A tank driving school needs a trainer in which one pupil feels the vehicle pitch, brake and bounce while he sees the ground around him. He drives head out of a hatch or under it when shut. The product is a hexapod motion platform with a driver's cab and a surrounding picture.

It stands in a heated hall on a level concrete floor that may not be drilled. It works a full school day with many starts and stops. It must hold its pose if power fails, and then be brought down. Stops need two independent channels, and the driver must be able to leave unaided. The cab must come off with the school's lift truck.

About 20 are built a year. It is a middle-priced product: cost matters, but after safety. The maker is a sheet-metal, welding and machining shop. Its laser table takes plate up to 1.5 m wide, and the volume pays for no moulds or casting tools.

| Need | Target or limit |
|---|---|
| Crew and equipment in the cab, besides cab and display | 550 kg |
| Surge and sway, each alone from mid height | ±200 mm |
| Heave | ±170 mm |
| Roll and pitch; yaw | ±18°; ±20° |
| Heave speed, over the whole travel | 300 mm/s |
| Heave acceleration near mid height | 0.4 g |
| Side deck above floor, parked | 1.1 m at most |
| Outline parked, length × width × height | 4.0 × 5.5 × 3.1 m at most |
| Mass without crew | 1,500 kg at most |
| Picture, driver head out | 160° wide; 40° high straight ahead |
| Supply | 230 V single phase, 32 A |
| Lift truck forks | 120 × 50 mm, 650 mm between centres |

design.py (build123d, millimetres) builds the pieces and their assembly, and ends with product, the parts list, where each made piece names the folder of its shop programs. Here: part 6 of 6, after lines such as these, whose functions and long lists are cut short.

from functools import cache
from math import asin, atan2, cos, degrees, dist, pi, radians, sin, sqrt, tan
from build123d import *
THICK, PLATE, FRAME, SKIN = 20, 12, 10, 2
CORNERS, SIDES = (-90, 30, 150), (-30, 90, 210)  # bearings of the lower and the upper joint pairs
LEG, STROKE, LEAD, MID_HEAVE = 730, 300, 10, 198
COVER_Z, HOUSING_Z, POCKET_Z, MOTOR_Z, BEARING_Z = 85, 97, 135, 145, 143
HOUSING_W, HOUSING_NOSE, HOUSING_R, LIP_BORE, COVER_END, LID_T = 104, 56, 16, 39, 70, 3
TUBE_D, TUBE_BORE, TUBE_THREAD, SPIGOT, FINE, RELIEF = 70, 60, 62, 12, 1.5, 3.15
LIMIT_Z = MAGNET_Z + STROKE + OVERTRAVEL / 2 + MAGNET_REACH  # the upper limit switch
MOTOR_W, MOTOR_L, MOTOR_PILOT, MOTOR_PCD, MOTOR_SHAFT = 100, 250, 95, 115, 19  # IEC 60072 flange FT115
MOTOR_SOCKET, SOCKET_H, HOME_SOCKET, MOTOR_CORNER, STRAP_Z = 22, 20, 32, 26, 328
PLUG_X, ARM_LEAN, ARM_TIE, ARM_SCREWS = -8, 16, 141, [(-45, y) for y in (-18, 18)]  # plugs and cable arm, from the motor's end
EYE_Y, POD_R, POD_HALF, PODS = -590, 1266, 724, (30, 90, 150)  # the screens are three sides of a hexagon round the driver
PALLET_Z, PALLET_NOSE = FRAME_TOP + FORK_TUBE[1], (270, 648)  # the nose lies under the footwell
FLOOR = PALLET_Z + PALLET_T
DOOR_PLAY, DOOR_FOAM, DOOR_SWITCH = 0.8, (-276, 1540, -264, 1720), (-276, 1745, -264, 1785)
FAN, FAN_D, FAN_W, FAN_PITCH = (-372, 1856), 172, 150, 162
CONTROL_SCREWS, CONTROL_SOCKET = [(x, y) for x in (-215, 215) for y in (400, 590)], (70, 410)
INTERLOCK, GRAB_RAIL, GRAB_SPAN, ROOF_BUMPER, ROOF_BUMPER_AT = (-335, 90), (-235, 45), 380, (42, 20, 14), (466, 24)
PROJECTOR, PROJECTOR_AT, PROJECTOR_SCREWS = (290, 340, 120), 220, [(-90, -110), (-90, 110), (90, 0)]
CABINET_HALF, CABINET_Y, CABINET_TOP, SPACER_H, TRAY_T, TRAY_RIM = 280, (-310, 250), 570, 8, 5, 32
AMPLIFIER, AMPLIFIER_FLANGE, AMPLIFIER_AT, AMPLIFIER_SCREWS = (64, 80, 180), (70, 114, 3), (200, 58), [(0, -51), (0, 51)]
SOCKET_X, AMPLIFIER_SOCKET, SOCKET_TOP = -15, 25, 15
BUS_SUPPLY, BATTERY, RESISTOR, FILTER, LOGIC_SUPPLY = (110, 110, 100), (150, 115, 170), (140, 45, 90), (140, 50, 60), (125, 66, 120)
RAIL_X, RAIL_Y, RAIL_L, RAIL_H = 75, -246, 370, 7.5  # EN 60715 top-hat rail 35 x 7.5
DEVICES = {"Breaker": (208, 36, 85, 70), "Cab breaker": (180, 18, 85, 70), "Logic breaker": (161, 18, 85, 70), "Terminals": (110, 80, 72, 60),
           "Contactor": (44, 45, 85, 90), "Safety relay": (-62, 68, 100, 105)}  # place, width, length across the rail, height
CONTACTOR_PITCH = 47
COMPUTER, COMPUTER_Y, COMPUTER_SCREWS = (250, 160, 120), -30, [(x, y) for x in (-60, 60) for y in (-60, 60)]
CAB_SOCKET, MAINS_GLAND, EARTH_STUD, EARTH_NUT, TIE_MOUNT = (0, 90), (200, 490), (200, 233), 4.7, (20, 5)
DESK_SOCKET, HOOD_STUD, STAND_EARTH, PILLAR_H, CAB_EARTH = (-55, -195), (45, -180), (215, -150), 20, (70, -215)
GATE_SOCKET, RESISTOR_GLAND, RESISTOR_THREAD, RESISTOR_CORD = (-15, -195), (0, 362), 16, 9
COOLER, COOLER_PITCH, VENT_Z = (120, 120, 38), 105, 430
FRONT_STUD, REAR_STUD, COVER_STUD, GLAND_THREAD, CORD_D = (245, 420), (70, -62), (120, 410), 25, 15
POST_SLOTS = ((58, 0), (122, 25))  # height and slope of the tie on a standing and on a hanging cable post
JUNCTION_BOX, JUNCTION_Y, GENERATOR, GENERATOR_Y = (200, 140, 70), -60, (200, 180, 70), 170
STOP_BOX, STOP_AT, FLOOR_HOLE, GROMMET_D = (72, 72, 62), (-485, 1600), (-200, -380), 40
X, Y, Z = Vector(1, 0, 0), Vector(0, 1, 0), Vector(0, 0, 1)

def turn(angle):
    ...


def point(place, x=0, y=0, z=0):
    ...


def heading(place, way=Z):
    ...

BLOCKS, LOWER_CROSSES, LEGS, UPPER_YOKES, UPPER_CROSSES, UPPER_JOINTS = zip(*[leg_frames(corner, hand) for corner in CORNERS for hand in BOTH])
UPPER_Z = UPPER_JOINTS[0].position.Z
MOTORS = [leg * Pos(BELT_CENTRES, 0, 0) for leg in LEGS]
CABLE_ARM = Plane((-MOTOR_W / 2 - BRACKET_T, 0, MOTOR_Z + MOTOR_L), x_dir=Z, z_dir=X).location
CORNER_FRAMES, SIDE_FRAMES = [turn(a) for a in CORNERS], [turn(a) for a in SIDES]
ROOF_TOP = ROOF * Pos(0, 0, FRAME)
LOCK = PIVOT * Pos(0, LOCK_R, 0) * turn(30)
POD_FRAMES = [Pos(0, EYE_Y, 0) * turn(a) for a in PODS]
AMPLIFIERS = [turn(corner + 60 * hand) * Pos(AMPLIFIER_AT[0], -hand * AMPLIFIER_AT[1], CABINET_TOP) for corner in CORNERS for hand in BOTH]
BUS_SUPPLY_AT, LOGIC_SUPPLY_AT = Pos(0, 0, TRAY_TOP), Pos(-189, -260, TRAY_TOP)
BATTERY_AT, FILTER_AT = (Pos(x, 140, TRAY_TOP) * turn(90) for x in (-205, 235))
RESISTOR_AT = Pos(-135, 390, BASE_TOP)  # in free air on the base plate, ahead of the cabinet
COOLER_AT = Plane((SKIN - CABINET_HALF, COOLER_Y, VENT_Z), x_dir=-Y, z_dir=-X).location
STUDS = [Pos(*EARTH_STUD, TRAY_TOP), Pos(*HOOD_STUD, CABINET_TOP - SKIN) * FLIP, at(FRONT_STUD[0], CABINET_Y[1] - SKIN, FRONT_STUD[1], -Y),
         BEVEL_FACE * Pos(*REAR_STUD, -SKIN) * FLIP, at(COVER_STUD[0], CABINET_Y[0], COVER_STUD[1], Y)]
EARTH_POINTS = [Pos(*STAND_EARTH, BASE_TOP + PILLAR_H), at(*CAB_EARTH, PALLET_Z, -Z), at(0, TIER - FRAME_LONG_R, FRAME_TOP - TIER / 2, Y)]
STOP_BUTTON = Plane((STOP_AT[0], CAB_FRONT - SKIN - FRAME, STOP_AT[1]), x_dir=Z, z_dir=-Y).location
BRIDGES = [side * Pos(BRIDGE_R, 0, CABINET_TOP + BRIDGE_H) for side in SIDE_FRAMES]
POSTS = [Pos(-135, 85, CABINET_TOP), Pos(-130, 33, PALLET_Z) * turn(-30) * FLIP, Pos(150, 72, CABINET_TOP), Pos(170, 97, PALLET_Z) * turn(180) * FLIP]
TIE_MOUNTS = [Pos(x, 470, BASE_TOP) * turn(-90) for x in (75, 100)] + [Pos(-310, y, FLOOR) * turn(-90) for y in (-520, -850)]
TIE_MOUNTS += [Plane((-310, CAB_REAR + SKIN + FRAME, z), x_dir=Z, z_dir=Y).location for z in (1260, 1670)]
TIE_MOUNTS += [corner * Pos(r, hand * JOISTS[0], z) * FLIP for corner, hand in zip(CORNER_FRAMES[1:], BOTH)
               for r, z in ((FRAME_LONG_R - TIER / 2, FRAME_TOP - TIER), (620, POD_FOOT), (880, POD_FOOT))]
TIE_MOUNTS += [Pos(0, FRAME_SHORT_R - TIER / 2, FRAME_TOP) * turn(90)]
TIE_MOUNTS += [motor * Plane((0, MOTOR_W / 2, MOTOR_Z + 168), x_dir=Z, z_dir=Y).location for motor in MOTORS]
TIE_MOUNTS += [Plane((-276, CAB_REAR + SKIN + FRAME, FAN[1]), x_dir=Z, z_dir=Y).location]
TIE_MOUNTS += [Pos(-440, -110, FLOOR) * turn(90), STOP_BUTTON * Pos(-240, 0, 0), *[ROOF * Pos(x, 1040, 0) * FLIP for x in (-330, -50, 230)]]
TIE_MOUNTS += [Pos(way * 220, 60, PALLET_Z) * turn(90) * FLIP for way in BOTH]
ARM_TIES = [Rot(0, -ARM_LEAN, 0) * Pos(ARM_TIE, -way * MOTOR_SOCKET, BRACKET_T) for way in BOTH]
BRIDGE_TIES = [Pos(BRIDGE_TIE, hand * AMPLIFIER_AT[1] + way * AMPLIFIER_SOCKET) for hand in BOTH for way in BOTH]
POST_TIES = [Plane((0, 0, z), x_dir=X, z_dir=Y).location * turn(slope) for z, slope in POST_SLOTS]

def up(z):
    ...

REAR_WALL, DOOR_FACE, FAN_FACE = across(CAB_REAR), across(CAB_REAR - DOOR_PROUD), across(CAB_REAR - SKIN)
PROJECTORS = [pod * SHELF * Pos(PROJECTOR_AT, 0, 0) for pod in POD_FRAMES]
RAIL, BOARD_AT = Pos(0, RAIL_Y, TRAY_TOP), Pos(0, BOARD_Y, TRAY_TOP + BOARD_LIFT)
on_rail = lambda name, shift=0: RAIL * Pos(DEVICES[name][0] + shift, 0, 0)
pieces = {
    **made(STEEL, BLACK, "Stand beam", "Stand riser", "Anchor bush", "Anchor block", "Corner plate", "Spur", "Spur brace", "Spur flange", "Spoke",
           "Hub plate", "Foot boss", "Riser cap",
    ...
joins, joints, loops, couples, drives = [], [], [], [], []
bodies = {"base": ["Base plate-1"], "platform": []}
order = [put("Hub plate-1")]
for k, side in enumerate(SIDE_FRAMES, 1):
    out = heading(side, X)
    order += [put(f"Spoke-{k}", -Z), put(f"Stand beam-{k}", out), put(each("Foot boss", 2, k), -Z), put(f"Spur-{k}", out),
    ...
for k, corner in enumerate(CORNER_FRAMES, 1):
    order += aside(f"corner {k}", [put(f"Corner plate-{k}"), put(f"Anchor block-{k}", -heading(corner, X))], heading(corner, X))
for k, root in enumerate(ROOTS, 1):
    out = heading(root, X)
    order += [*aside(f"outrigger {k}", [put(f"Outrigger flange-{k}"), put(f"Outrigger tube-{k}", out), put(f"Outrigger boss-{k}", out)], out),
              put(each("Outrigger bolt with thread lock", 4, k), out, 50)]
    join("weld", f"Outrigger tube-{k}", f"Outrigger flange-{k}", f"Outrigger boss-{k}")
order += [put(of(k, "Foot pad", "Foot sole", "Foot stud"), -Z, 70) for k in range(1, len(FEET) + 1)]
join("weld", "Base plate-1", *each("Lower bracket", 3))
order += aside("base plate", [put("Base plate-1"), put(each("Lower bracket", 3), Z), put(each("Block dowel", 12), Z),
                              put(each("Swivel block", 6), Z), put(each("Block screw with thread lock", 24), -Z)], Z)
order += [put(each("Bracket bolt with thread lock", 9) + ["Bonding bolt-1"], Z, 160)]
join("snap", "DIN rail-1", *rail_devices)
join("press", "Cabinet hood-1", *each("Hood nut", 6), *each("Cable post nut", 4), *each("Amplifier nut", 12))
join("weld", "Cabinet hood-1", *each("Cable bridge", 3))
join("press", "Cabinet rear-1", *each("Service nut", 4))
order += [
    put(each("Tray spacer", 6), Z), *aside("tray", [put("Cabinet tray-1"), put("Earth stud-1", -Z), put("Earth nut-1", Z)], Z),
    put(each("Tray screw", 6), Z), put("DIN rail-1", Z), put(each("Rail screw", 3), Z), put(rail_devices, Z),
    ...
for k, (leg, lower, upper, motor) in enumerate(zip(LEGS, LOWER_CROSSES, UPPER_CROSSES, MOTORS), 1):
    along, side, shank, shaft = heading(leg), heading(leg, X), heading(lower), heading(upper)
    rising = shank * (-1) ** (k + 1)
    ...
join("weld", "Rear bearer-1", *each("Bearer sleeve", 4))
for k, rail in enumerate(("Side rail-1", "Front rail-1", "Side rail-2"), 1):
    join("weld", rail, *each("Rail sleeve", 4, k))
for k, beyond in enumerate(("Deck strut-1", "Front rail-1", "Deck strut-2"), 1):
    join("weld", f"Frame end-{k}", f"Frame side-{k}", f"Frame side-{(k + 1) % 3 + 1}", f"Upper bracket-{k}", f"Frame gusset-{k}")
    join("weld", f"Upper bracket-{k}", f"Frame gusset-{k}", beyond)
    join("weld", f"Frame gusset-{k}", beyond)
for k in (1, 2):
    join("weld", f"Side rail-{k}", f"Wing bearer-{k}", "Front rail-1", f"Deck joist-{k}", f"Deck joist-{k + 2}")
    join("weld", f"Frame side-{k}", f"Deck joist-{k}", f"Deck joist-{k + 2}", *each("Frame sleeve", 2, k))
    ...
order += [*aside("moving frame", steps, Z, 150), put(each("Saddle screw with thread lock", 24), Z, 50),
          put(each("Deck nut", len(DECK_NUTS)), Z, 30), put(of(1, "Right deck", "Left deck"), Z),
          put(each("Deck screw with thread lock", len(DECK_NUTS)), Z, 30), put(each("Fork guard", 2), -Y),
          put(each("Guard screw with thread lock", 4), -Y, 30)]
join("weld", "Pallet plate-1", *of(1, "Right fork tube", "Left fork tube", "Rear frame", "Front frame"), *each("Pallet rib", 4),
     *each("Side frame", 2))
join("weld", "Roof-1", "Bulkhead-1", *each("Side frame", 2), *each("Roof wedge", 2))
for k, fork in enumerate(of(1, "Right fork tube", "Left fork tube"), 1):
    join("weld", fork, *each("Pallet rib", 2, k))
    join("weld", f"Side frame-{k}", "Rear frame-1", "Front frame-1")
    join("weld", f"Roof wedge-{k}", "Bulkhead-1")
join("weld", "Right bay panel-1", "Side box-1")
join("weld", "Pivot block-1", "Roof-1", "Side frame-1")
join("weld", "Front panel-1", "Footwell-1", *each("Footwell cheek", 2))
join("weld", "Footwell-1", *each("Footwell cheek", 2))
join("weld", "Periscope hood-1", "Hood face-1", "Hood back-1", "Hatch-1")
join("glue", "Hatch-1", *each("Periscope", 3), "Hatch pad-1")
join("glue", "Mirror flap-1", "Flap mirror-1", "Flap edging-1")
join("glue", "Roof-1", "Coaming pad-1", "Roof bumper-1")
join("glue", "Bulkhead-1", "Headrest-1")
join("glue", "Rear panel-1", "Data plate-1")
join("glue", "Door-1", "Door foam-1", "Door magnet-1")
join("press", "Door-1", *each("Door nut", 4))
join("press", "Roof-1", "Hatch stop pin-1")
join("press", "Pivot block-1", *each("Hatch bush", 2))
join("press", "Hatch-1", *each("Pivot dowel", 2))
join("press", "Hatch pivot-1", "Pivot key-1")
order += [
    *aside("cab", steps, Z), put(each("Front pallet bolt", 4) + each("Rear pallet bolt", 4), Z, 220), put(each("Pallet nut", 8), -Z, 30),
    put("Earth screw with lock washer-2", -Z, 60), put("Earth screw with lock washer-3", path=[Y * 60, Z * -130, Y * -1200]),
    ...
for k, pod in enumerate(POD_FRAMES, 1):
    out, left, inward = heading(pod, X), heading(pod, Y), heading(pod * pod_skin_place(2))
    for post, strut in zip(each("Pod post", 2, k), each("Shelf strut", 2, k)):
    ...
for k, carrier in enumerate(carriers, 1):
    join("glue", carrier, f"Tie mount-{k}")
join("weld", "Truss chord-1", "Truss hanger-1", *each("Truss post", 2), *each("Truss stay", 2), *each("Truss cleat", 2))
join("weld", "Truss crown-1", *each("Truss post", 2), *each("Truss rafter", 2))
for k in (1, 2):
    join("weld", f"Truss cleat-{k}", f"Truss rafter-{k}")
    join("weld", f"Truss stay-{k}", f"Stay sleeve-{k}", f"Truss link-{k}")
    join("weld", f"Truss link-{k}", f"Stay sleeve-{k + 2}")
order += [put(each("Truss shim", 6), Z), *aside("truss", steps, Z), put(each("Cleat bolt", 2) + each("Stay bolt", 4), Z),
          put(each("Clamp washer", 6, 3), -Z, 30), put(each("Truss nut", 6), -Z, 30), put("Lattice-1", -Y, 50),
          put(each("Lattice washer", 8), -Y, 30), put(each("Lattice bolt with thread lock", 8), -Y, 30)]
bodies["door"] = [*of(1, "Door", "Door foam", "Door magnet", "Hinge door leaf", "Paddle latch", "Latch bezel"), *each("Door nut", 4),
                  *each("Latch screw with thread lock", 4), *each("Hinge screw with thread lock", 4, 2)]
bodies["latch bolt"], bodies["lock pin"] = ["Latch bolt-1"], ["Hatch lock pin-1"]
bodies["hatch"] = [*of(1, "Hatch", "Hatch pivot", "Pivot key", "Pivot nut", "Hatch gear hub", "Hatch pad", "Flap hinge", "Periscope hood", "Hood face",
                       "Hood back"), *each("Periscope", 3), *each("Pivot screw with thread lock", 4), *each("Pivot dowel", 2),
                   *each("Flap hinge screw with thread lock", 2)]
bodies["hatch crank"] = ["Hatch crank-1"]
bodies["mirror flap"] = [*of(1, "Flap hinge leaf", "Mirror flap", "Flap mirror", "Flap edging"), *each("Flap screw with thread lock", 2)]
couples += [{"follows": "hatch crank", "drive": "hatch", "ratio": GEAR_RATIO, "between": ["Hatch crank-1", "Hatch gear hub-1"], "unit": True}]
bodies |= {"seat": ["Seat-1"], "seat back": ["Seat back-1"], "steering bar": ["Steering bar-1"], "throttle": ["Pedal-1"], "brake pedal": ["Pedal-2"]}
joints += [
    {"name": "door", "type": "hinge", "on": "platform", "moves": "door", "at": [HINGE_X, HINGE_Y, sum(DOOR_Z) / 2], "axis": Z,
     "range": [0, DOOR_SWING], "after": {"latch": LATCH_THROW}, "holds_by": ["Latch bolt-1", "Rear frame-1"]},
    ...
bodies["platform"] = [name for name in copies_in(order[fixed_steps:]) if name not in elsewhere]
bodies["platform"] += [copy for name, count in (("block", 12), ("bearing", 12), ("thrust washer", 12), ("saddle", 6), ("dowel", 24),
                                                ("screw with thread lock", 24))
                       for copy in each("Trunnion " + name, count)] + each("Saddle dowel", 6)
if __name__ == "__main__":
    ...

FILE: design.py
    # ============================================================ Wiring
    # 230 V, 32 A from a lockable wall isolator: mains cord > filter > breaker C32 > terminals. These feed the bus supply through two contactors
    # in series (23 A), the cab through its own breaker C6 and the umbilical (5 A), and the logic supply through its breaker C6 (1.5 A).
    # 325 V DC, 15 A lasting and 31 A for 3 s: bus supply, with its braking resistor and the 48 V parking battery > "DC link" > six amplifiers
    # (10 A, 12.5 A peak) > "Motor cable" > motors (10 A) and their brakes. A leg that runs in feeds the bus, so only lifting draws much:
    # the full load at full speed takes 6 kW, for the one second that the stroke lasts.
    # 24 V, 20 A: logic supply > "Logic loom" > safety relay, interlock board, and the amplifiers' logic and brakes; > "Computer loom" > computer.
    # Resolver, thermistor and home switch of a leg: "Feedback cable" > its amplifier; the amplifiers hang on the computer's CAN chain.
    # Both limit switches of a leg, in series: "Limit lead" > "Home lead" > "Feedback cable" > its amplifier's torque-off circuit, past all software.
    # Stop button, two channels: "Cab loom" > "Umbilical" > "Interlock loom" > safety relay. Lock-out key, door and hatch lock, in series on two
    # channels, go the same way. The instructor's stop and reset buttons and his lowering key plug into the desk socket ("Desk stop").
    # The guard lock of the site's gate, with an emergency release outside and an escape release inside, plugs into the gate socket ("Gate loom").
    # The braking resistor's thermal switch: "Resistor lead" > the relay's fault input.
    # On any of these the legs are slowed to rest; then the relay drops both contactors and both torque-off inputs, and the brakes hold the pose.
    # It closes again only on reset, and only if the mirror contacts of both contactors have fallen back ("Coil wires").
    # While the lowering key is held and the gate shut, the relay gives back the torque alone, whatever is open in the cab: the base sinks to parked
    # on its battery.
    # The interlock board tells the computer the relay's state, and unlocks the gate when the base is parked or the relay has halted it.
    # Cab fan, image generator and projectors: the junction box's fused outlets. Cabinet fan: "Fan lead".
    # Driver's controls > "Control lead" > image generator > projectors; "Cab data" links it with the motion computer, and that with the host.
    # Tray, hood, both end panels, service cover, stand, cab and moving frame each have an earth wire on a masked spot; the motors have theirs in the cable.
    CUT = {
        "Mains cord": [3290, 333, 60, 160, 240], "Earth wire": [685], "Front earth": [155], "Filtered mains": [415], "Breaker link": [210],
        "Cab feed": [95], "Logic feed": [90], "Contactor feed": [100], "Contactor link": [85], "Drive mains": [190], "Drive earth": [190],
        "Logic mains": [415], "Logic earth": [310], "Battery lead": [245], "Resistor lead": [175, 50, 150, 460], "DC link": [160],
        "Short CAN link": [130], "Long CAN link": [195], "Gate loom": [47, 110, 185], "Coil wires": [70, 70, 100], "Logic loom": [105, 55, 80, 90, 95],
        "Computer CAN": [155], "Computer loom": [125, 215, 275], "Interlock loom": [290, 125, 150, 130, 130, 210],
        "Outer motor cable": [49.7, 625, 73.6], "Inner motor cable": [49.7, 600, 73.6], "Outer feedback cable": [62.5, 620, 77],
        "Inner feedback cable": [62.5, 600, 77], "Home lead": [125, 160, 165], "Limit lead": [78, 160, 125],
        "Stand earth": [260], "Hood earth": [210], "Rear earth": [220], "Cover earth": [360], "Cab earth": [85], "Frame earth": [240],
        "Fan lead": [100], "Desk stop": [150], "Umbilical": [122, 830, 108], "Cab data": [83, 820, 100], "Host link": [3190, 575],
        "Generator mains": [220], "Control lead": [150],
        "Cab loom": [380, 165, 335, 290, 415, 120, 200, 190, 125, 350, 390, 210, 615, 283, 283, 220],
        "Right projector": [355, 215, 415, 270, 265, 645, 595], "Front projector": [465, 175, 345, 360],
        "Left projector": [355, 215, 415, 270, 265, 645, 595],
    }
    harnesses = []

    def end(copy, by, place, xyz, out=Z, row=X, **more):
        out = heading(place, out)
        return {"on": copy, "by": by, "at": point(place, *xyz), "out": out, "row": out.cross(more["exit"]) if "exit" in more else heading(place, row),
                **more}

    def harness(name, after, ends, runs, holds=None, cover=None, **conductors):
        """Each stretch between two ends or holds gets its free length from CUT."""
        lengths = iter(CUT.get(name.rstrip(" 123456"), []))
        runs = [[item for k, stop in enumerate(run) for item in ([stop, next(lengths, 0)] if isinstance(stop, str) and k < len(run) - 1 else [stop])]
                for run in runs]
        harnesses.append({"name": name, "after": after, "ends": ends, "holds": holds or {},
                          "runs": [{"via": run, "cover": cover} if cover else run for run in runs], **conductors})

    def wires(kinds, a, b, first=1, second=1):
        return [[net, f"{a}.{first + k}", f"{b}.{second + k}", size, amps] for k, (net, size, amps) in enumerate(kinds)]

    def link(name, after, a, b, kinds, *way, cover="ties"):
        harness(name, after, {"a": a, "b": b}, [["a", *way, "b"]], cover=cover if len(kinds) > 1 else None, wires=wires(kinds, "a", "b"))

    def cable(kind, d, a, b, cores=(), **more):
        if cores:
            more["cores"] = [[net, str(k), str(k), colour, amps] for k, (net, colour, amps) in enumerate(cores, 1)]
        return {"kind": kind, "d": d, "from": a, "to": b, **more}

    def mains(stage, size=6, amps=29.5):
        return [("L" + stage, f"{size} mm2 brown 600 V", amps), ("N" + stage, f"{size} mm2 blue 600 V", amps)]

    def earth(size=6):
        return [("PE", f"{size} mm2 green-yellow 600 V", 0)]

    def signals(*nets):
        return [(net, "0.5 mm2 " + {"+24V": "red", "GND": "black"}.get(net, "white"), 1.3 if net in ("+24V", "GND") else 0.2) for net in nets]

    def coded(*nets):
        """Cores in the colours of DIN 47100."""
        return [(net, colour, 0.2) for net, colour in zip(nets, "white brown green yellow grey pink blue red black violet grey-pink red-blue".split())]

    def terminal(name, x, row, by="ferrule", copy=1, pitch=8):
        """On a rail device's rear (-1) or front (1) shoulder, or on its nose (0)."""
        place, _, _, height = DEVICES[name]
        return end(f"{name}-{copy}", by, RAIL, (place + x - (copy - 1) * CONTACTOR_PITCH, 25 * row, height + 10 * (not row)), pitch=pitch)

    def on_bus(bearing, y, z, by):
        return end("Bus supply-1", by, BUS_SUPPLY_AT * turn(bearing), (BUS_SUPPLY[0] / 2, y, z), X, Y, pitch=8)

    def on_logic(x, y):
        return end("Logic supply-1", "ferrule", LOGIC_SUPPLY_AT, (x, y, LOGIC_SUPPLY[2]), pitch=6)

    def on_stud(k, out, layer=0):
        return {"on": f"Earth stud-{k}", "by": "ring M5", "at": point(STUDS[k - 1], z=EARTH_NUT + layer), "out": out, "row": heading(STUDS[k - 1])}

    def tied(copy, place, d):
        """A cable that lies along x on the face of a bracket."""
        return {"tie": copy, "at": point(place, z=d / 2 + 0.3), "along": heading(place, X)}

    def tie(k, d):
        return tied(f"Tie mount-{k}", TIE_MOUNTS[k - 1] * up(TIE_MOUNT[1]), d)

    def earth_ring(k, out):
        return {"on": f"Earth screw with lock washer-{k}", "by": "ring M5", "at": EARTH_POINTS[k - 1].position, "out": out,
                "row": heading(EARTH_POINTS[k - 1])}

    def on_floor(d, shift):
        return [(x + shift, y + shift, d / 2 + 0.5) for x, y in ((40, 800), (-150, 830), (-700, 720), (-1600, 380), (-2400, -150))]

    # Cabinet: mains
    OPEN, CLOSED, HUNG = "Cabinet screw-13", "@cabinet hood", "Amplifier screw-12"
    gland, floor = Vector(MAINS_GLAND[0], CABINET_Y[1], MAINS_GLAND[1]), on_floor(CORD_D, 0)
    harness("Mains cord", OPEN,
            {"wall": {"by": "open", "at": floor[-1], "out": X}, "strip": {"by": "strip", "at": gland - Y * 45, "along": -Y},
             "filter": end("Mains filter-1", "ferrule", FILTER_AT, (0, 0, FILTER[2]), row=Y, pitch=12), "stud": on_stud(1, -X)},
            [["wall", *floor[-2::-1], (75, 700, 150), (75, 560, 305), "plate", (130, 390, 400), "gland", "strip"], ["strip", "filter"],
             ["strip", (140, 225, 420), "stud"]],
            {"plate": tie(1, CORD_D), "gland": {"by": "Mains gland-1", "at": gland + Y * 15, "along": -Y}},
            cables=[cable("3x6 rubber cable H07RN-F", CORD_D, "wall", "strip", [("L0", "brown", 29.5), ("N0", "blue", 29.5), ("PE", "green-yellow", 0)])],
            wires=wires(mains("0"), "strip", "filter") + wires(earth(), "strip", "stud", 3))
    link("Earth wire", OPEN, on_stud(1, X, 1), terminal("Terminals", 34, 0), earth(), (265, 205, 335), (265, 40, 330), (255, -120, 335), (175, -190, 450))
    link("Front earth", "Breaker-1", on_stud(3, -X) | {"after": OPEN}, on_stud(1, -Y, 2), earth(), (200, 195, 375))
    link("Filtered mains", OPEN, end("Mains filter-1", "ferrule", FILTER_AT, (-55, 0, FILTER[2]), row=Y, pitch=12),
         terminal("Breaker", 0, 1, pitch=18), mains("1"), (260, 40, 440), (260, -170, 440))
    link("Breaker link", "Breaker-1", terminal("Breaker", 0, -1, pitch=18), terminal("Terminals", -6, -1), mains(""), (160, -275, 455))
    link("Cab feed", "Breaker-1", terminal("Terminals", 16, -1), terminal("Cab breaker", 0, -1), mains("", amps=5))
    link("Logic feed", "Breaker-1", terminal("Terminals", 2, 1), terminal("Logic breaker", 0, 1), mains("", amps=1.5))
    link("Contactor feed", "Breaker-1", terminal("Terminals", -16, 1), terminal("Contactor", 0, 1, pitch=12), mains("", amps=23))
    link("Contactor link", "Breaker-1", terminal("Contactor", 0, -1, pitch=12), terminal("Contactor", 0, -1, copy=2, pitch=12), mains("2", amps=23))
    link("Drive mains", OPEN, terminal("Contactor", 0, 1, copy=2, pitch=12), on_bus(-90, 12, 80, "ferrule"), mains("3", amps=23))
    link("Drive earth", OPEN, terminal("Terminals", -32, 1), on_bus(-90, 35, 80, "ferrule"), earth(), (65, -185, 405))
    link("Stand earth", OPEN, earth_ring(1, -Y), terminal("Terminals", 24, 0), earth(), (200, -195, 365), (160, -215, 450))
    link("Logic mains", OPEN, terminal("Logic breaker", 0, -1), on_logic(30, -20), mains("5", 1.5, 1.5), (110, -292, 470), (-110, -292, 475))
    link("Logic earth", OPEN, terminal("Terminals", -32, -1), on_logic(50, -20), earth(1.5), (50, -295, 455), (-100, -295, 460))

    # Cabinet: DC
    link("Battery lead", OPEN, end("Battery-1", "XT60", BATTERY_AT, (-50, -30, BATTERY[2])), on_bus(180, -30, 60, "XT60"),
         [("BAT+", "AWG12 red", 15), ("BAT-", "AWG12 black", 15)], (-135, 60, 510), (-110, 40, 410), cover="sleeve")
    gland, brake = Vector(RESISTOR_GLAND[0], CABINET_Y[1], RESISTOR_GLAND[1]), ("DC+", "BRAKE")
    harness("Resistor lead", OPEN,
            {"resistor": end("Braking resistor-1", "lead", RESISTOR_AT, (RESISTOR[0] / 2, 0, 25), X, Y),
             "strip": {"by": "strip", "at": gland - Y * 40, "along": -Y}, "bus": on_bus(90, 0, 45, "pluggable 5.08 3") | {"fitted_in_place": True},
             "relay": end("Safety relay-1", "ferrule", on_rail("Safety relay"), (-15, DEVICES["Safety relay"][2] / 2, 30), Y, pitch=5)},
            [["resistor", "gland", "strip"], ["strip", "bus"], ["strip", (-85, 100, 320), (-90, -100, 320), "relay"]],
            {"gland": {"by": "Resistor gland-1", "at": gland + Y * 10, "along": -Y}},
            cables=[cable("5x1.5 silicone cable 600 V", RESISTOR_CORD, "resistor", "strip",
                          [*zip(brake, ("brown", "black"), (4.5, 4.5)), ("PE", "green-yellow", 0), ("HOT1", "grey", 0.2), ("HOT2", "blue", 0.2)])],
            wires=wires([(net, "1.5 mm2 white silicone 600 V", 4.5) for net in brake] + earth(1.5), "strip", "bus")
            + wires([(net, "1.5 mm2 grey silicone 600 V", 0.2) for net in ("HOT1", "HOT2")], "strip", "relay", 4))
    ring = sorted(range(6), key=lambda k: atan2(AMPLIFIERS[k].position.X, -AMPLIFIERS[k].position.Y) % (2 * pi))

    inner_face = lambda k, by, y, z: end(f"Servo amplifier-{k + 1}", by, AMPLIFIERS[k], (-AMPLIFIER[0] / 2, y, z), -X, Y, keyed="numbered")
    for n, k in enumerate(ring):
        outlet = end("Bus supply-1", "pluggable 5.08 7", BUS_SUPPLY_AT * turn(60 * n - 60), (36, 0, BUS_SUPPLY[2]), keyed="numbered")
        link(f"DC link {k + 1}", HUNG, outlet, inner_face(k, "pluggable 5.08 7", 0, -110),
             [("DC+", "1.5 mm2 orange 600 V", 2.5), ("DC-", "1.5 mm2 grey 600 V", 2.5), *earth(1.5), *signals("+24V", "GND", "STO1", "STO2")],
             cover="braid")
        if n:
            harness(f"{'Short' if n % 2 else 'Long'} CAN link {k + 1}", HUNG,
                    {"a": inner_face(ring[n - 1], "RJ45", 15, -35), "b": inner_face(k, "RJ45", -15, -35)}, [["a", "b"]],
                    cables=[cable("Cat6", 5, "a", "b")])
    harness("Coil wires", "Breaker-1", {"relay": terminal("Safety relay", 15, -1, "pluggable 5.08 6"), "k1": terminal("Contactor", 0, 0, pitch=10),
                                        "k2": terminal("Contactor", 0, 0, copy=2, pitch=10)},
            [["relay", "fork"], ["fork", "k2"], ["fork", "k1"]], {"fork": {"at": (-22, RAIL_Y, 475), "along": X}},
            wires=wires(signals("K1", "GND", "Y1"), "relay", "k1") + wires(signals("K2", "GND", "Y2"), "relay", "k2", 4)
            + wires(signals("MIRROR"), "k1", "k2", 4, 4))
    harness("Logic loom", OPEN,
            {"supply": on_logic(40, 20), "relay": terminal("Safety relay", -22, 1, "pluggable 3.81 4"),
             "board": {"board": "Interlock board-1", "ref": "J1"}, "bus": on_bus(-90, -35, 80, "pluggable 5.08 4")},
            [["supply", "first"], ["relay", "first"], ["first", "second"], ["second", "board"], ["second", "bus"]],
            {"first": {"at": (-78, -190, 465), "along": X + Y}, "second": {"at": (-45, -150, 415), "along": Y - Z}}, "ties",
            wires=[*wires(signals("+24V", "GND"), "supply", "relay"),
                   *wires([("+24V", "1.5 mm2 red", 6.5), ("GND", "1.5 mm2 black", 6.5)], "supply", "bus", 3),
                   ["+24V>VIN", "supply.5", "board.1", "0.5 mm2 red", 0.3],
                   *wires(signals("GND"), "supply", "board", 6, 2), *wires(signals("STO1", "STO2"), "relay", "bus", 3, 3)])

    # Cabinet: what the hood and the rear panel carry
    COMPUTER_AT, STOPS, GUARDS = Pos(0, COMPUTER_Y, CABINET_TOP), ("S11", "S12", "S21", "S22"), ("S52", "S62")
    link("Hood earth", CLOSED, on_stud(2, -Y), terminal("Terminals", -15, 0), earth(), (60, -230, 520))
    link("Rear earth", CLOSED, on_stud(4, -X), terminal("Terminals", -32, 0), earth(), (25, -280, 510), (60, -255, 470))
    link("Cover earth", CLOSED, on_stud(5, X), terminal("Terminals", 5, 0), earth(), (205, -295, 420), (200, -285, 490), (130, -255, 490))
    link("Fan lead", CLOSED, end("Cabinet fan-1", "lead", COOLER_AT, (COOLER[0] / 2, 45, -28), X, Y, pitch=2.5), on_logic(-30, -10),
         signals("+24V", "GND"), cover="sleeve")
    link("Desk stop", CLOSED, end("Desk socket-1", "lead", Pos(*DESK_SOCKET, CABINET_TOP), (0, 0, -10), -Z, pitch=1.8),
         terminal("Safety relay", -13, 0, pitch=5), signals("S31", "S32", "S41", "S42", "RESET1", "RESET2", "LOWER1", "LOWER2"), cover="sleeve")
    harness("Gate loom", CLOSED,
            {"socket": end("Gate socket-1", "lead", Pos(*GATE_SOCKET, CABINET_TOP), (0, 0, -10), -Z, pitch=2.2),
             "relay": terminal("Safety relay", 21, 0, pitch=5), "board": {"board": "Interlock board-1", "ref": "J4", "fitted_in_place": True}},
            [["socket", "fork"], ["fork", "relay"], ["fork", (-28, -182, 410), "board"]], {"fork": {"at": (*GATE_SOCKET, 515), "along": -Z}}, "ties",
            wires=wires(signals("S71", "S72", "S81", "S82"), "socket", "relay") + wires(signals("+24V", "RELEASE"), "socket", "board", 5))
    harness("Computer CAN", HUNG, {"a": end("Motion computer-1", "RJ45", COMPUTER_AT, (45, 0, 0), -Z), "b": inner_face(ring[0], "RJ45", -15, -35)},
            [["a", (25, -70, 510), "b"]], cables=[cable("Cat6", 5, "a", "b")])
    harness("Computer loom", CLOSED,
            {"computer": end("Motion computer-1", "pluggable 3.81 7", COMPUTER_AT, (-40, 0, 0), -Z),
             "board": {"board": "Interlock board-1", "ref": "J3"}, "supply": on_logic(0, 20)},
            [["computer", "fork"], ["fork", (35, -165, 450), "board"], ["fork", (-140, -205, 505), "supply"]],
            {"fork": {"at": (-25, -120, 500), "along": -Y}}, "ties",
            wires=wires(signals("STOP_OUT", "GATE_OUT", "READY_OUT", "PARKED", "COM"), "computer",
                        "board") + wires(signals("+24V", "GND"), "computer", "supply", 6))
    harness("Interlock loom", CLOSED,
            {"socket": end("Cab socket-1", "lead", Pos(*CAB_SOCKET, CABINET_TOP), (0, 0, -12), -Z, pitch=1.7), "mains": terminal("Cab breaker", 0, 1),
             "earth": terminal("Terminals", 15, 0), "relay": terminal("Safety relay", 11, 1, "pluggable 3.81 11") | {"fitted_in_place": True},
             "board": {"board": "Interlock board-1", "ref": "J2", "fitted_in_place": True}},
            [["socket", (0, 30, 512), (0, -90, 520), "fork"], ["fork", "supply"], ["supply", "mains"], ["supply", "earth"], ["fork", "relay"],
             ["fork", (-20, -190, 430), "board"]], {"fork": {"at": (0, -165, 520), "along": -Y}, "supply": {"at": (100, -215, 500), "along": X}}, "ties",
            wires=wires(mains("4", 1.5, 5), "socket", "mains") + wires(earth(1.5), "socket", "earth", 3) + wires(signals(*STOPS, *GUARDS), "socket", "relay", 4)
            + wires(signals("+24V", "STOP", "GATE", "READY", "HALTED"), "relay", "board", 7))

    # Legs: each cable hangs in a loop between a tie on the motor's cable arm and one on the hood, so that no plug feels it move
    for k, (leg, motor, amplifier) in enumerate(zip(LEGS, MOTORS, AMPLIFIERS), 1):
        hand, top = (-1) ** (k + 1), MOTOR_Z + MOTOR_L
        for name, way, plug, conductor in (
            ("motor cable", 1, "M23 6", cable("6x1.5 screened robot cable", 10, "a", "b",
                                              [("U", "black", 10), ("V", "brown", 10), ("PE", "green-yellow", 0), ("BRAKE+", "red", 0.75),
                                               ("BRAKE-", "blue", 0.75), ("W", "grey", 10)])),
            ("feedback cable", -1, "M17 12", cable("12x0.14 screened robot cable, twisted pairs", 7, "a", "b",
                                                   coded("REF+", "REF-", "SIN+", "SIN-", "COS+", "COS-", "PTC1", "PTC2", "+24V", "GND", "HOME",
                                                         "LIMIT"))),
        ):
            ends = {"a": end(f"Servo motor-{k}", plug, motor, (PLUG_X, way * MOTOR_SOCKET, top + SOCKET_H), after=f"Home switch-{k}"),
                    "b": end(f"Servo amplifier-{k}", plug, amplifier, (SOCKET_X, way * AMPLIFIER_SOCKET, SOCKET_TOP),
                             exit=heading(amplifier, X), keyed="numbered")}
            outer, bridge = way == hand, next(n for n, side in enumerate(SIDES) if (CORNERS[(k - 1) // 2] + 60 * hand - side) % 360 == 0)
            holds = {"arm": tied(f"Cable arm-{k}", motor * CABLE_ARM * ARM_TIES[way < 0], conductor["d"]),
                     "bridge": tied(f"Cable bridge-{bridge + 1}", BRIDGES[bridge] * BRIDGE_TIES[2 * (hand > 0) + (way < 0)], conductor["d"])}
            harness(f"{'Outer' if outer else 'Inner'} {name} {k}", "@moving frame", ends,
                    [["a", "arm", point(amplifier, 335 - 30 * outer, hand * (40 + 20 * outer), 160),
                      point(amplifier, 225, hand * (45 * outer - 15), 190), "bridge", "b"]], holds, cables=[conductor])
        ends = {"a": end(f"Home switch-{k}", "lead", leg, (-HOUSING_W / 2 - 20, 15, MOTOR_Z)),
                "b": end(f"Servo motor-{k}", "M8 4", motor, (HOME_SOCKET, 0, top + 10), exit=heading(leg, Y))}
        harness(f"Home lead {k}", "@moving frame", ends, [["a", "tube", point(leg, 75, 52, 268), "motor", point(motor, 15, 62, top + 5), "b"]],
                {"tube": {"by": "tape", "on": f"Actuator tube-{k}", "at": point(leg, 0, TUBE_D / 2 + 2.6, 230), "along": heading(leg, X + Z / 2)},
                 "motor": tie(13 + k, 4.8)},
                cables=[cable("4x0.25 cable", 4.8, "a", "b",
                              [("+24V", "brown", 0.1), ("LIMIT", "white", 0.1), ("GND", "blue", 0.1), ("HOME", "black", 0.1)])])
        ends = {"a": end(f"Limit switch-{k}", "lead", leg, (-TUBE_D / 2 - 5, -6, LIMIT_Z - 18), -Z),
                "b": end(f"Home switch-{k}", "M8 3", leg, (-HOUSING_W / 2 - 20, -15, MOTOR_Z))}
        harness(f"Limit lead {k}", "@moving frame", ends, [["a", "high", "low", "b"]],
                {name: {"by": "tape", "on": f"Actuator tube-{k}", "at": point(leg * turn(25), -TUBE_D / 2 - 2.2, 0, z), "along": heading(leg)}
                 for name, z in (("high", 440), ("low", 285))},
                cables=[cable("3x0.25 cable", 4, "a", "b", [("+24V", "brown", 0.1), ("GND", "blue", 0.1), ("UPPER_LIMIT", "black", 0.1)])])

    # Umbilical and data: two lying loops from the cabinet to the underside of the cab
    JUNCTION, LAST = Pos(0, JUNCTION_Y, PALLET_Z - JUNCTION_BOX[2]), "Pod nut-12"
    IMAGES = Pos(0, GENERATOR_Y, PALLET_Z - GENERATOR[2])
    on_post = lambda k, d: tied(f"Cable post-{k}", POSTS[k - 1] * POST_TIES[1 - k % 2], d)
    power = [("L4", "brown 1.5 mm2", 5), ("N4", "blue 1.5 mm2", 5), ("PE", "green-yellow 1.5 mm2", 0)]
    harness("Umbilical", "Pallet nut-8", {"a": end("Cab socket-1", "M23 12", Pos(*CAB_SOCKET, CABINET_TOP), (0, 0, SOCKET_H), exit=-X),
                                          "b": end("Junction box-1", "M23 12", JUNCTION, (-30, 30, 0), -Z, exit=heading(CORNER_FRAMES[2], X))},
            [["a", "low", (-300, 140, 630), (-430, 200, 720), (-300, 130, 840), "high", "b"]], {"low": on_post(1, 10), "high": on_post(2, 10)},
            cables=[cable("9x0.5 hybrid robot cable", 10, "a", "b", power + coded(*STOPS, *GUARDS))])
    harness("Cab data", "Pallet nut-8", {"a": end("Motion computer-1", "M12 8", COMPUTER_AT, (60, COMPUTER[1] / 2, POST_SLOTS[0][0]), Y, exit=X),
                                         "b": end("Image generator-1", "M12 8", IMAGES, (70, -70, 0), -Z, exit=X)},
            [["a", "low", (310, 130, 635), (440, 200, 730), (310, 140, 850), "high", "b"]], {"low": on_post(3, 6), "high": on_post(4, 6)},
            cables=[cable("black Cat6 robot cable", 6, "a", "b")])
    floor = on_floor(6, 30)
    harness("Host link", "Pallet nut-8", {"host": {"by": "open", "at": floor[-1], "out": X},
                                          "computer": end("Motion computer-1", "RJ45", COMPUTER_AT, (112, COMPUTER[1] / 2, 14), Y)},
            [["host", *floor[-2::-1], (100, 700, 150), (100, 560, 300), "plate", (110, 330, 450), (120, 255, 590), "computer"]], {"plate": tie(2, 6)},
            cables=[cable("black Cat6", 6, "host", "computer")])

    # Cab and pods
    for k, name, x, out in ((2, "Cab earth", 70, Y), (3, "Frame earth", 30, Z)):
        link(name, "Pallet nut-8", end("Junction box-1", "ferrule", JUNCTION, (x, -JUNCTION_BOX[1] / 2, 45), -Y), earth_ring(k, out), earth(2.5))
    harness("Generator mains", "Pallet nut-8", {"a": end("Junction box-1", "C13", JUNCTION, (38, 45, 0), -Z, exit=Y),
                                                "b": end("Image generator-1", "C13", IMAGES, (38, 50, 0), -Z, exit=-Y)},
            [["a", "b"]], cables=[cable("3x0.75 mains cable", 6, "a", "b", amps=0.7)])
    harness("Control lead", "Tie mount-26", {"a": end("Control stand-1", "USB-B", up(FLOOR), (*CONTROL_SOCKET, 0), -Z),
                                             "b": end("Image generator-1", "USB-A", IMAGES, (CONTROL_SOCKET[0], GENERATOR[1] / 2, 20), Y)},
            [["a", "b"]], cables=[cable("USB cable", 4, "a", "b", amps=0.5)])
    harness("Cab loom", "Pallet nut-8",
            {"box": end("Junction box-1", "M17 12", JUNCTION, (-60, -JUNCTION_BOX[1] / 2, 20), -Y),
             "stop": end("Stop button-1", "screw", STOP_BUTTON, (-STOP_BOX[0] / 2, 0, 25), -X, Y, pitch=5),
             "fan": end("Fan-1", "spade 4.8", REAR_WALL, (FAN[0], FAN[1] - FAN_D / 2, -35), -Y, pitch=8),
             "gate": end("Gate interlock-1", "screw", ROOF_TOP, (*INTERLOCK, 0), -Z, pitch=3),
             "door": end("Door switch-1", "lead", REAR_WALL, (DOOR_SWITCH[0] + 6, DOOR_SWITCH[3], -SKIN - FRAME - 4), Y, pitch=2.2),
             "lock": end("Hatch lock-1", "lead", LOCK, (0, 28, -36), Y, pitch=2.2)},
            [["box", (-120, -290, 995), (*FLOOR_HOLE, PALLET_Z - 15), (*FLOOR_HOLE, FLOOR + 15), "fork"], ["fork", "floor", "rear", "low", "high"],
             ["high", "fan"], ["high", "top", (-288, -968, 1925), "gate"], ["top", (-282, -990, 1870), "door"], ["fork", "side", "post", "stop"],
             ["post", (-430, 50, 1560), (-420, 10, 1830), "left", "middle", "right", "lock"]],
            {"fork": {"at": (FLOOR_HOLE[0] - 60, FLOOR_HOLE[1], FLOOR + 45), "along": -X},
             **{name: tie(k, 8) for k, name in (*enumerate(("floor", "rear", "low", "high"), 3), *enumerate(("top", "side", "post"), 20))},
             **{name: tie(k, 6) for k, name in enumerate(("left", "middle", "right"), 23)}}, "braid",
            wires=wires(signals(*STOPS), "box", "stop") + wires(signals("S11", "S21"), "box", "gate", 5)
            + wires(signals("KEY1", "KEY2"), "gate", "door", 3) + wires(signals("DOOR1", "DOOR2"), "door", "lock", 3)
            + wires(signals(*GUARDS), "lock", "box", 3, 7) + wires([("FAN+", "0.5 mm2 red", 0.5), ("FAN-", "0.5 mm2 black", 0.5)], "box", "fan", 9))
    for k, (name, bearing, mounts) in enumerate((("Right projector", 0, (26, 7, 8, 9)), ("Front projector", 90, (13,)),
                                                 ("Left projector", 180, (27, 10, 11, 12))), 1):
        hand, front, outlet = -1 if k == 3 else 1, bearing == 90, JUNCTION * turn(bearing)
        ends = {f"{what} in": end(f"Projector-{k}", plug, PROJECTORS[k - 1], (6 - PROJECTOR[0] / 2, hand * y, PROJECTOR[2] / 2), -X, Y)
                for what, plug, y in (("power", "C13", -25), ("video", "HDMI", 25))}
        ends["video out"] = end("Image generator-1", "HDMI", IMAGES * turn(bearing), (GENERATOR[front] / 2, hand * 50, 35), X, Y)
        ends["power out"] = (end("Junction box-1", "C13", JUNCTION, (5, 45, 0), -Z, exit=Y) if front
                             else end("Junction box-1", "C13", outlet, (JUNCTION_BOX[0] / 2, -25 * hand, 25), X, Y))
        holds = {f"tie {n}": tie(n, 5 if n > 25 else 8 if front else 11) for n in mounts}
        shared = list(holds)[not front:]
        way = [] if front else [point(POD_FRAMES[k - 1], POD_R + x, hand * y, z) for x, y, z in ((85, 255, 940), (20, 220, 1060))]
        dip = [] if front else [point(outlet, 240, 0, -50)]
        runs = [["power out", *dip, shared[0]], ["video out", *list(holds)[: not front], *dip, *shared],
                *[[shared[-1], *way, f"{what} in"] for what in ("power", "video")]]
        harness(name, LAST, ends, runs, holds, cables=[cable("3x0.75 mains cable", 6, "power out", "power in", amps=1.3),
                                                       cable("HDMI cable", 5, "video out", "video in")])

    def pose(seconds, surge=0, sway=0, heave=0, roll=0, pitch=0, yaw=0):
        """The six strokes that put the platform into a pose, counted from mid height."""
        move = Pos(sway, surge, UPPER_Z + MID_HEAVE + heave) * Rot(pitch, roll, yaw) * up(-UPPER_Z)
        return {"move": {f"leg {k}.slide": round(((move * upper).position - leg.position).length - LEG, 1)
                         for k, (leg, upper) in enumerate(zip(LEGS, UPPER_JOINTS), 1)}, "seconds": seconds}

    product = {
        "name": "Hexapod motion simulator platform",
        "yearly": 20,
        "pieces": pieces,
        "bodies": bodies,
        "joins": joins,
        "joints": joints,
        "loops": loops,
        "couples": couples,
        "drives": drives,
        "stops": [{"joint": "hatch", "at": angle, "between": ["Hatch-1", "Hatch stop pin-1"]} for angle in (0, 180)],
        "tools": [{"on": "Pallet plate-1", "at": [0, 0, FLOOR], "payload_kg": 550}],
        "harnesses": harnesses,
        "tolerances": {"together": [["Lower bracket", "Swivel block"], ["Hatch", "Hatch pivot"]]},
        "order": order,
        "show": [pose(1.2, surge=100, pitch=10), pose(0.9, surge=-100, pitch=-10), pose(1.1, sway=90, roll=-10, yaw=-10),
                 pose(1.1, sway=-90, roll=10, yaw=10),
                 pose(1.2, heave=150), pose(1.3, heave=-MID_HEAVE)],
        "spec": {"grams": 1290000, "volts": 230, "watts": 6800},
    }
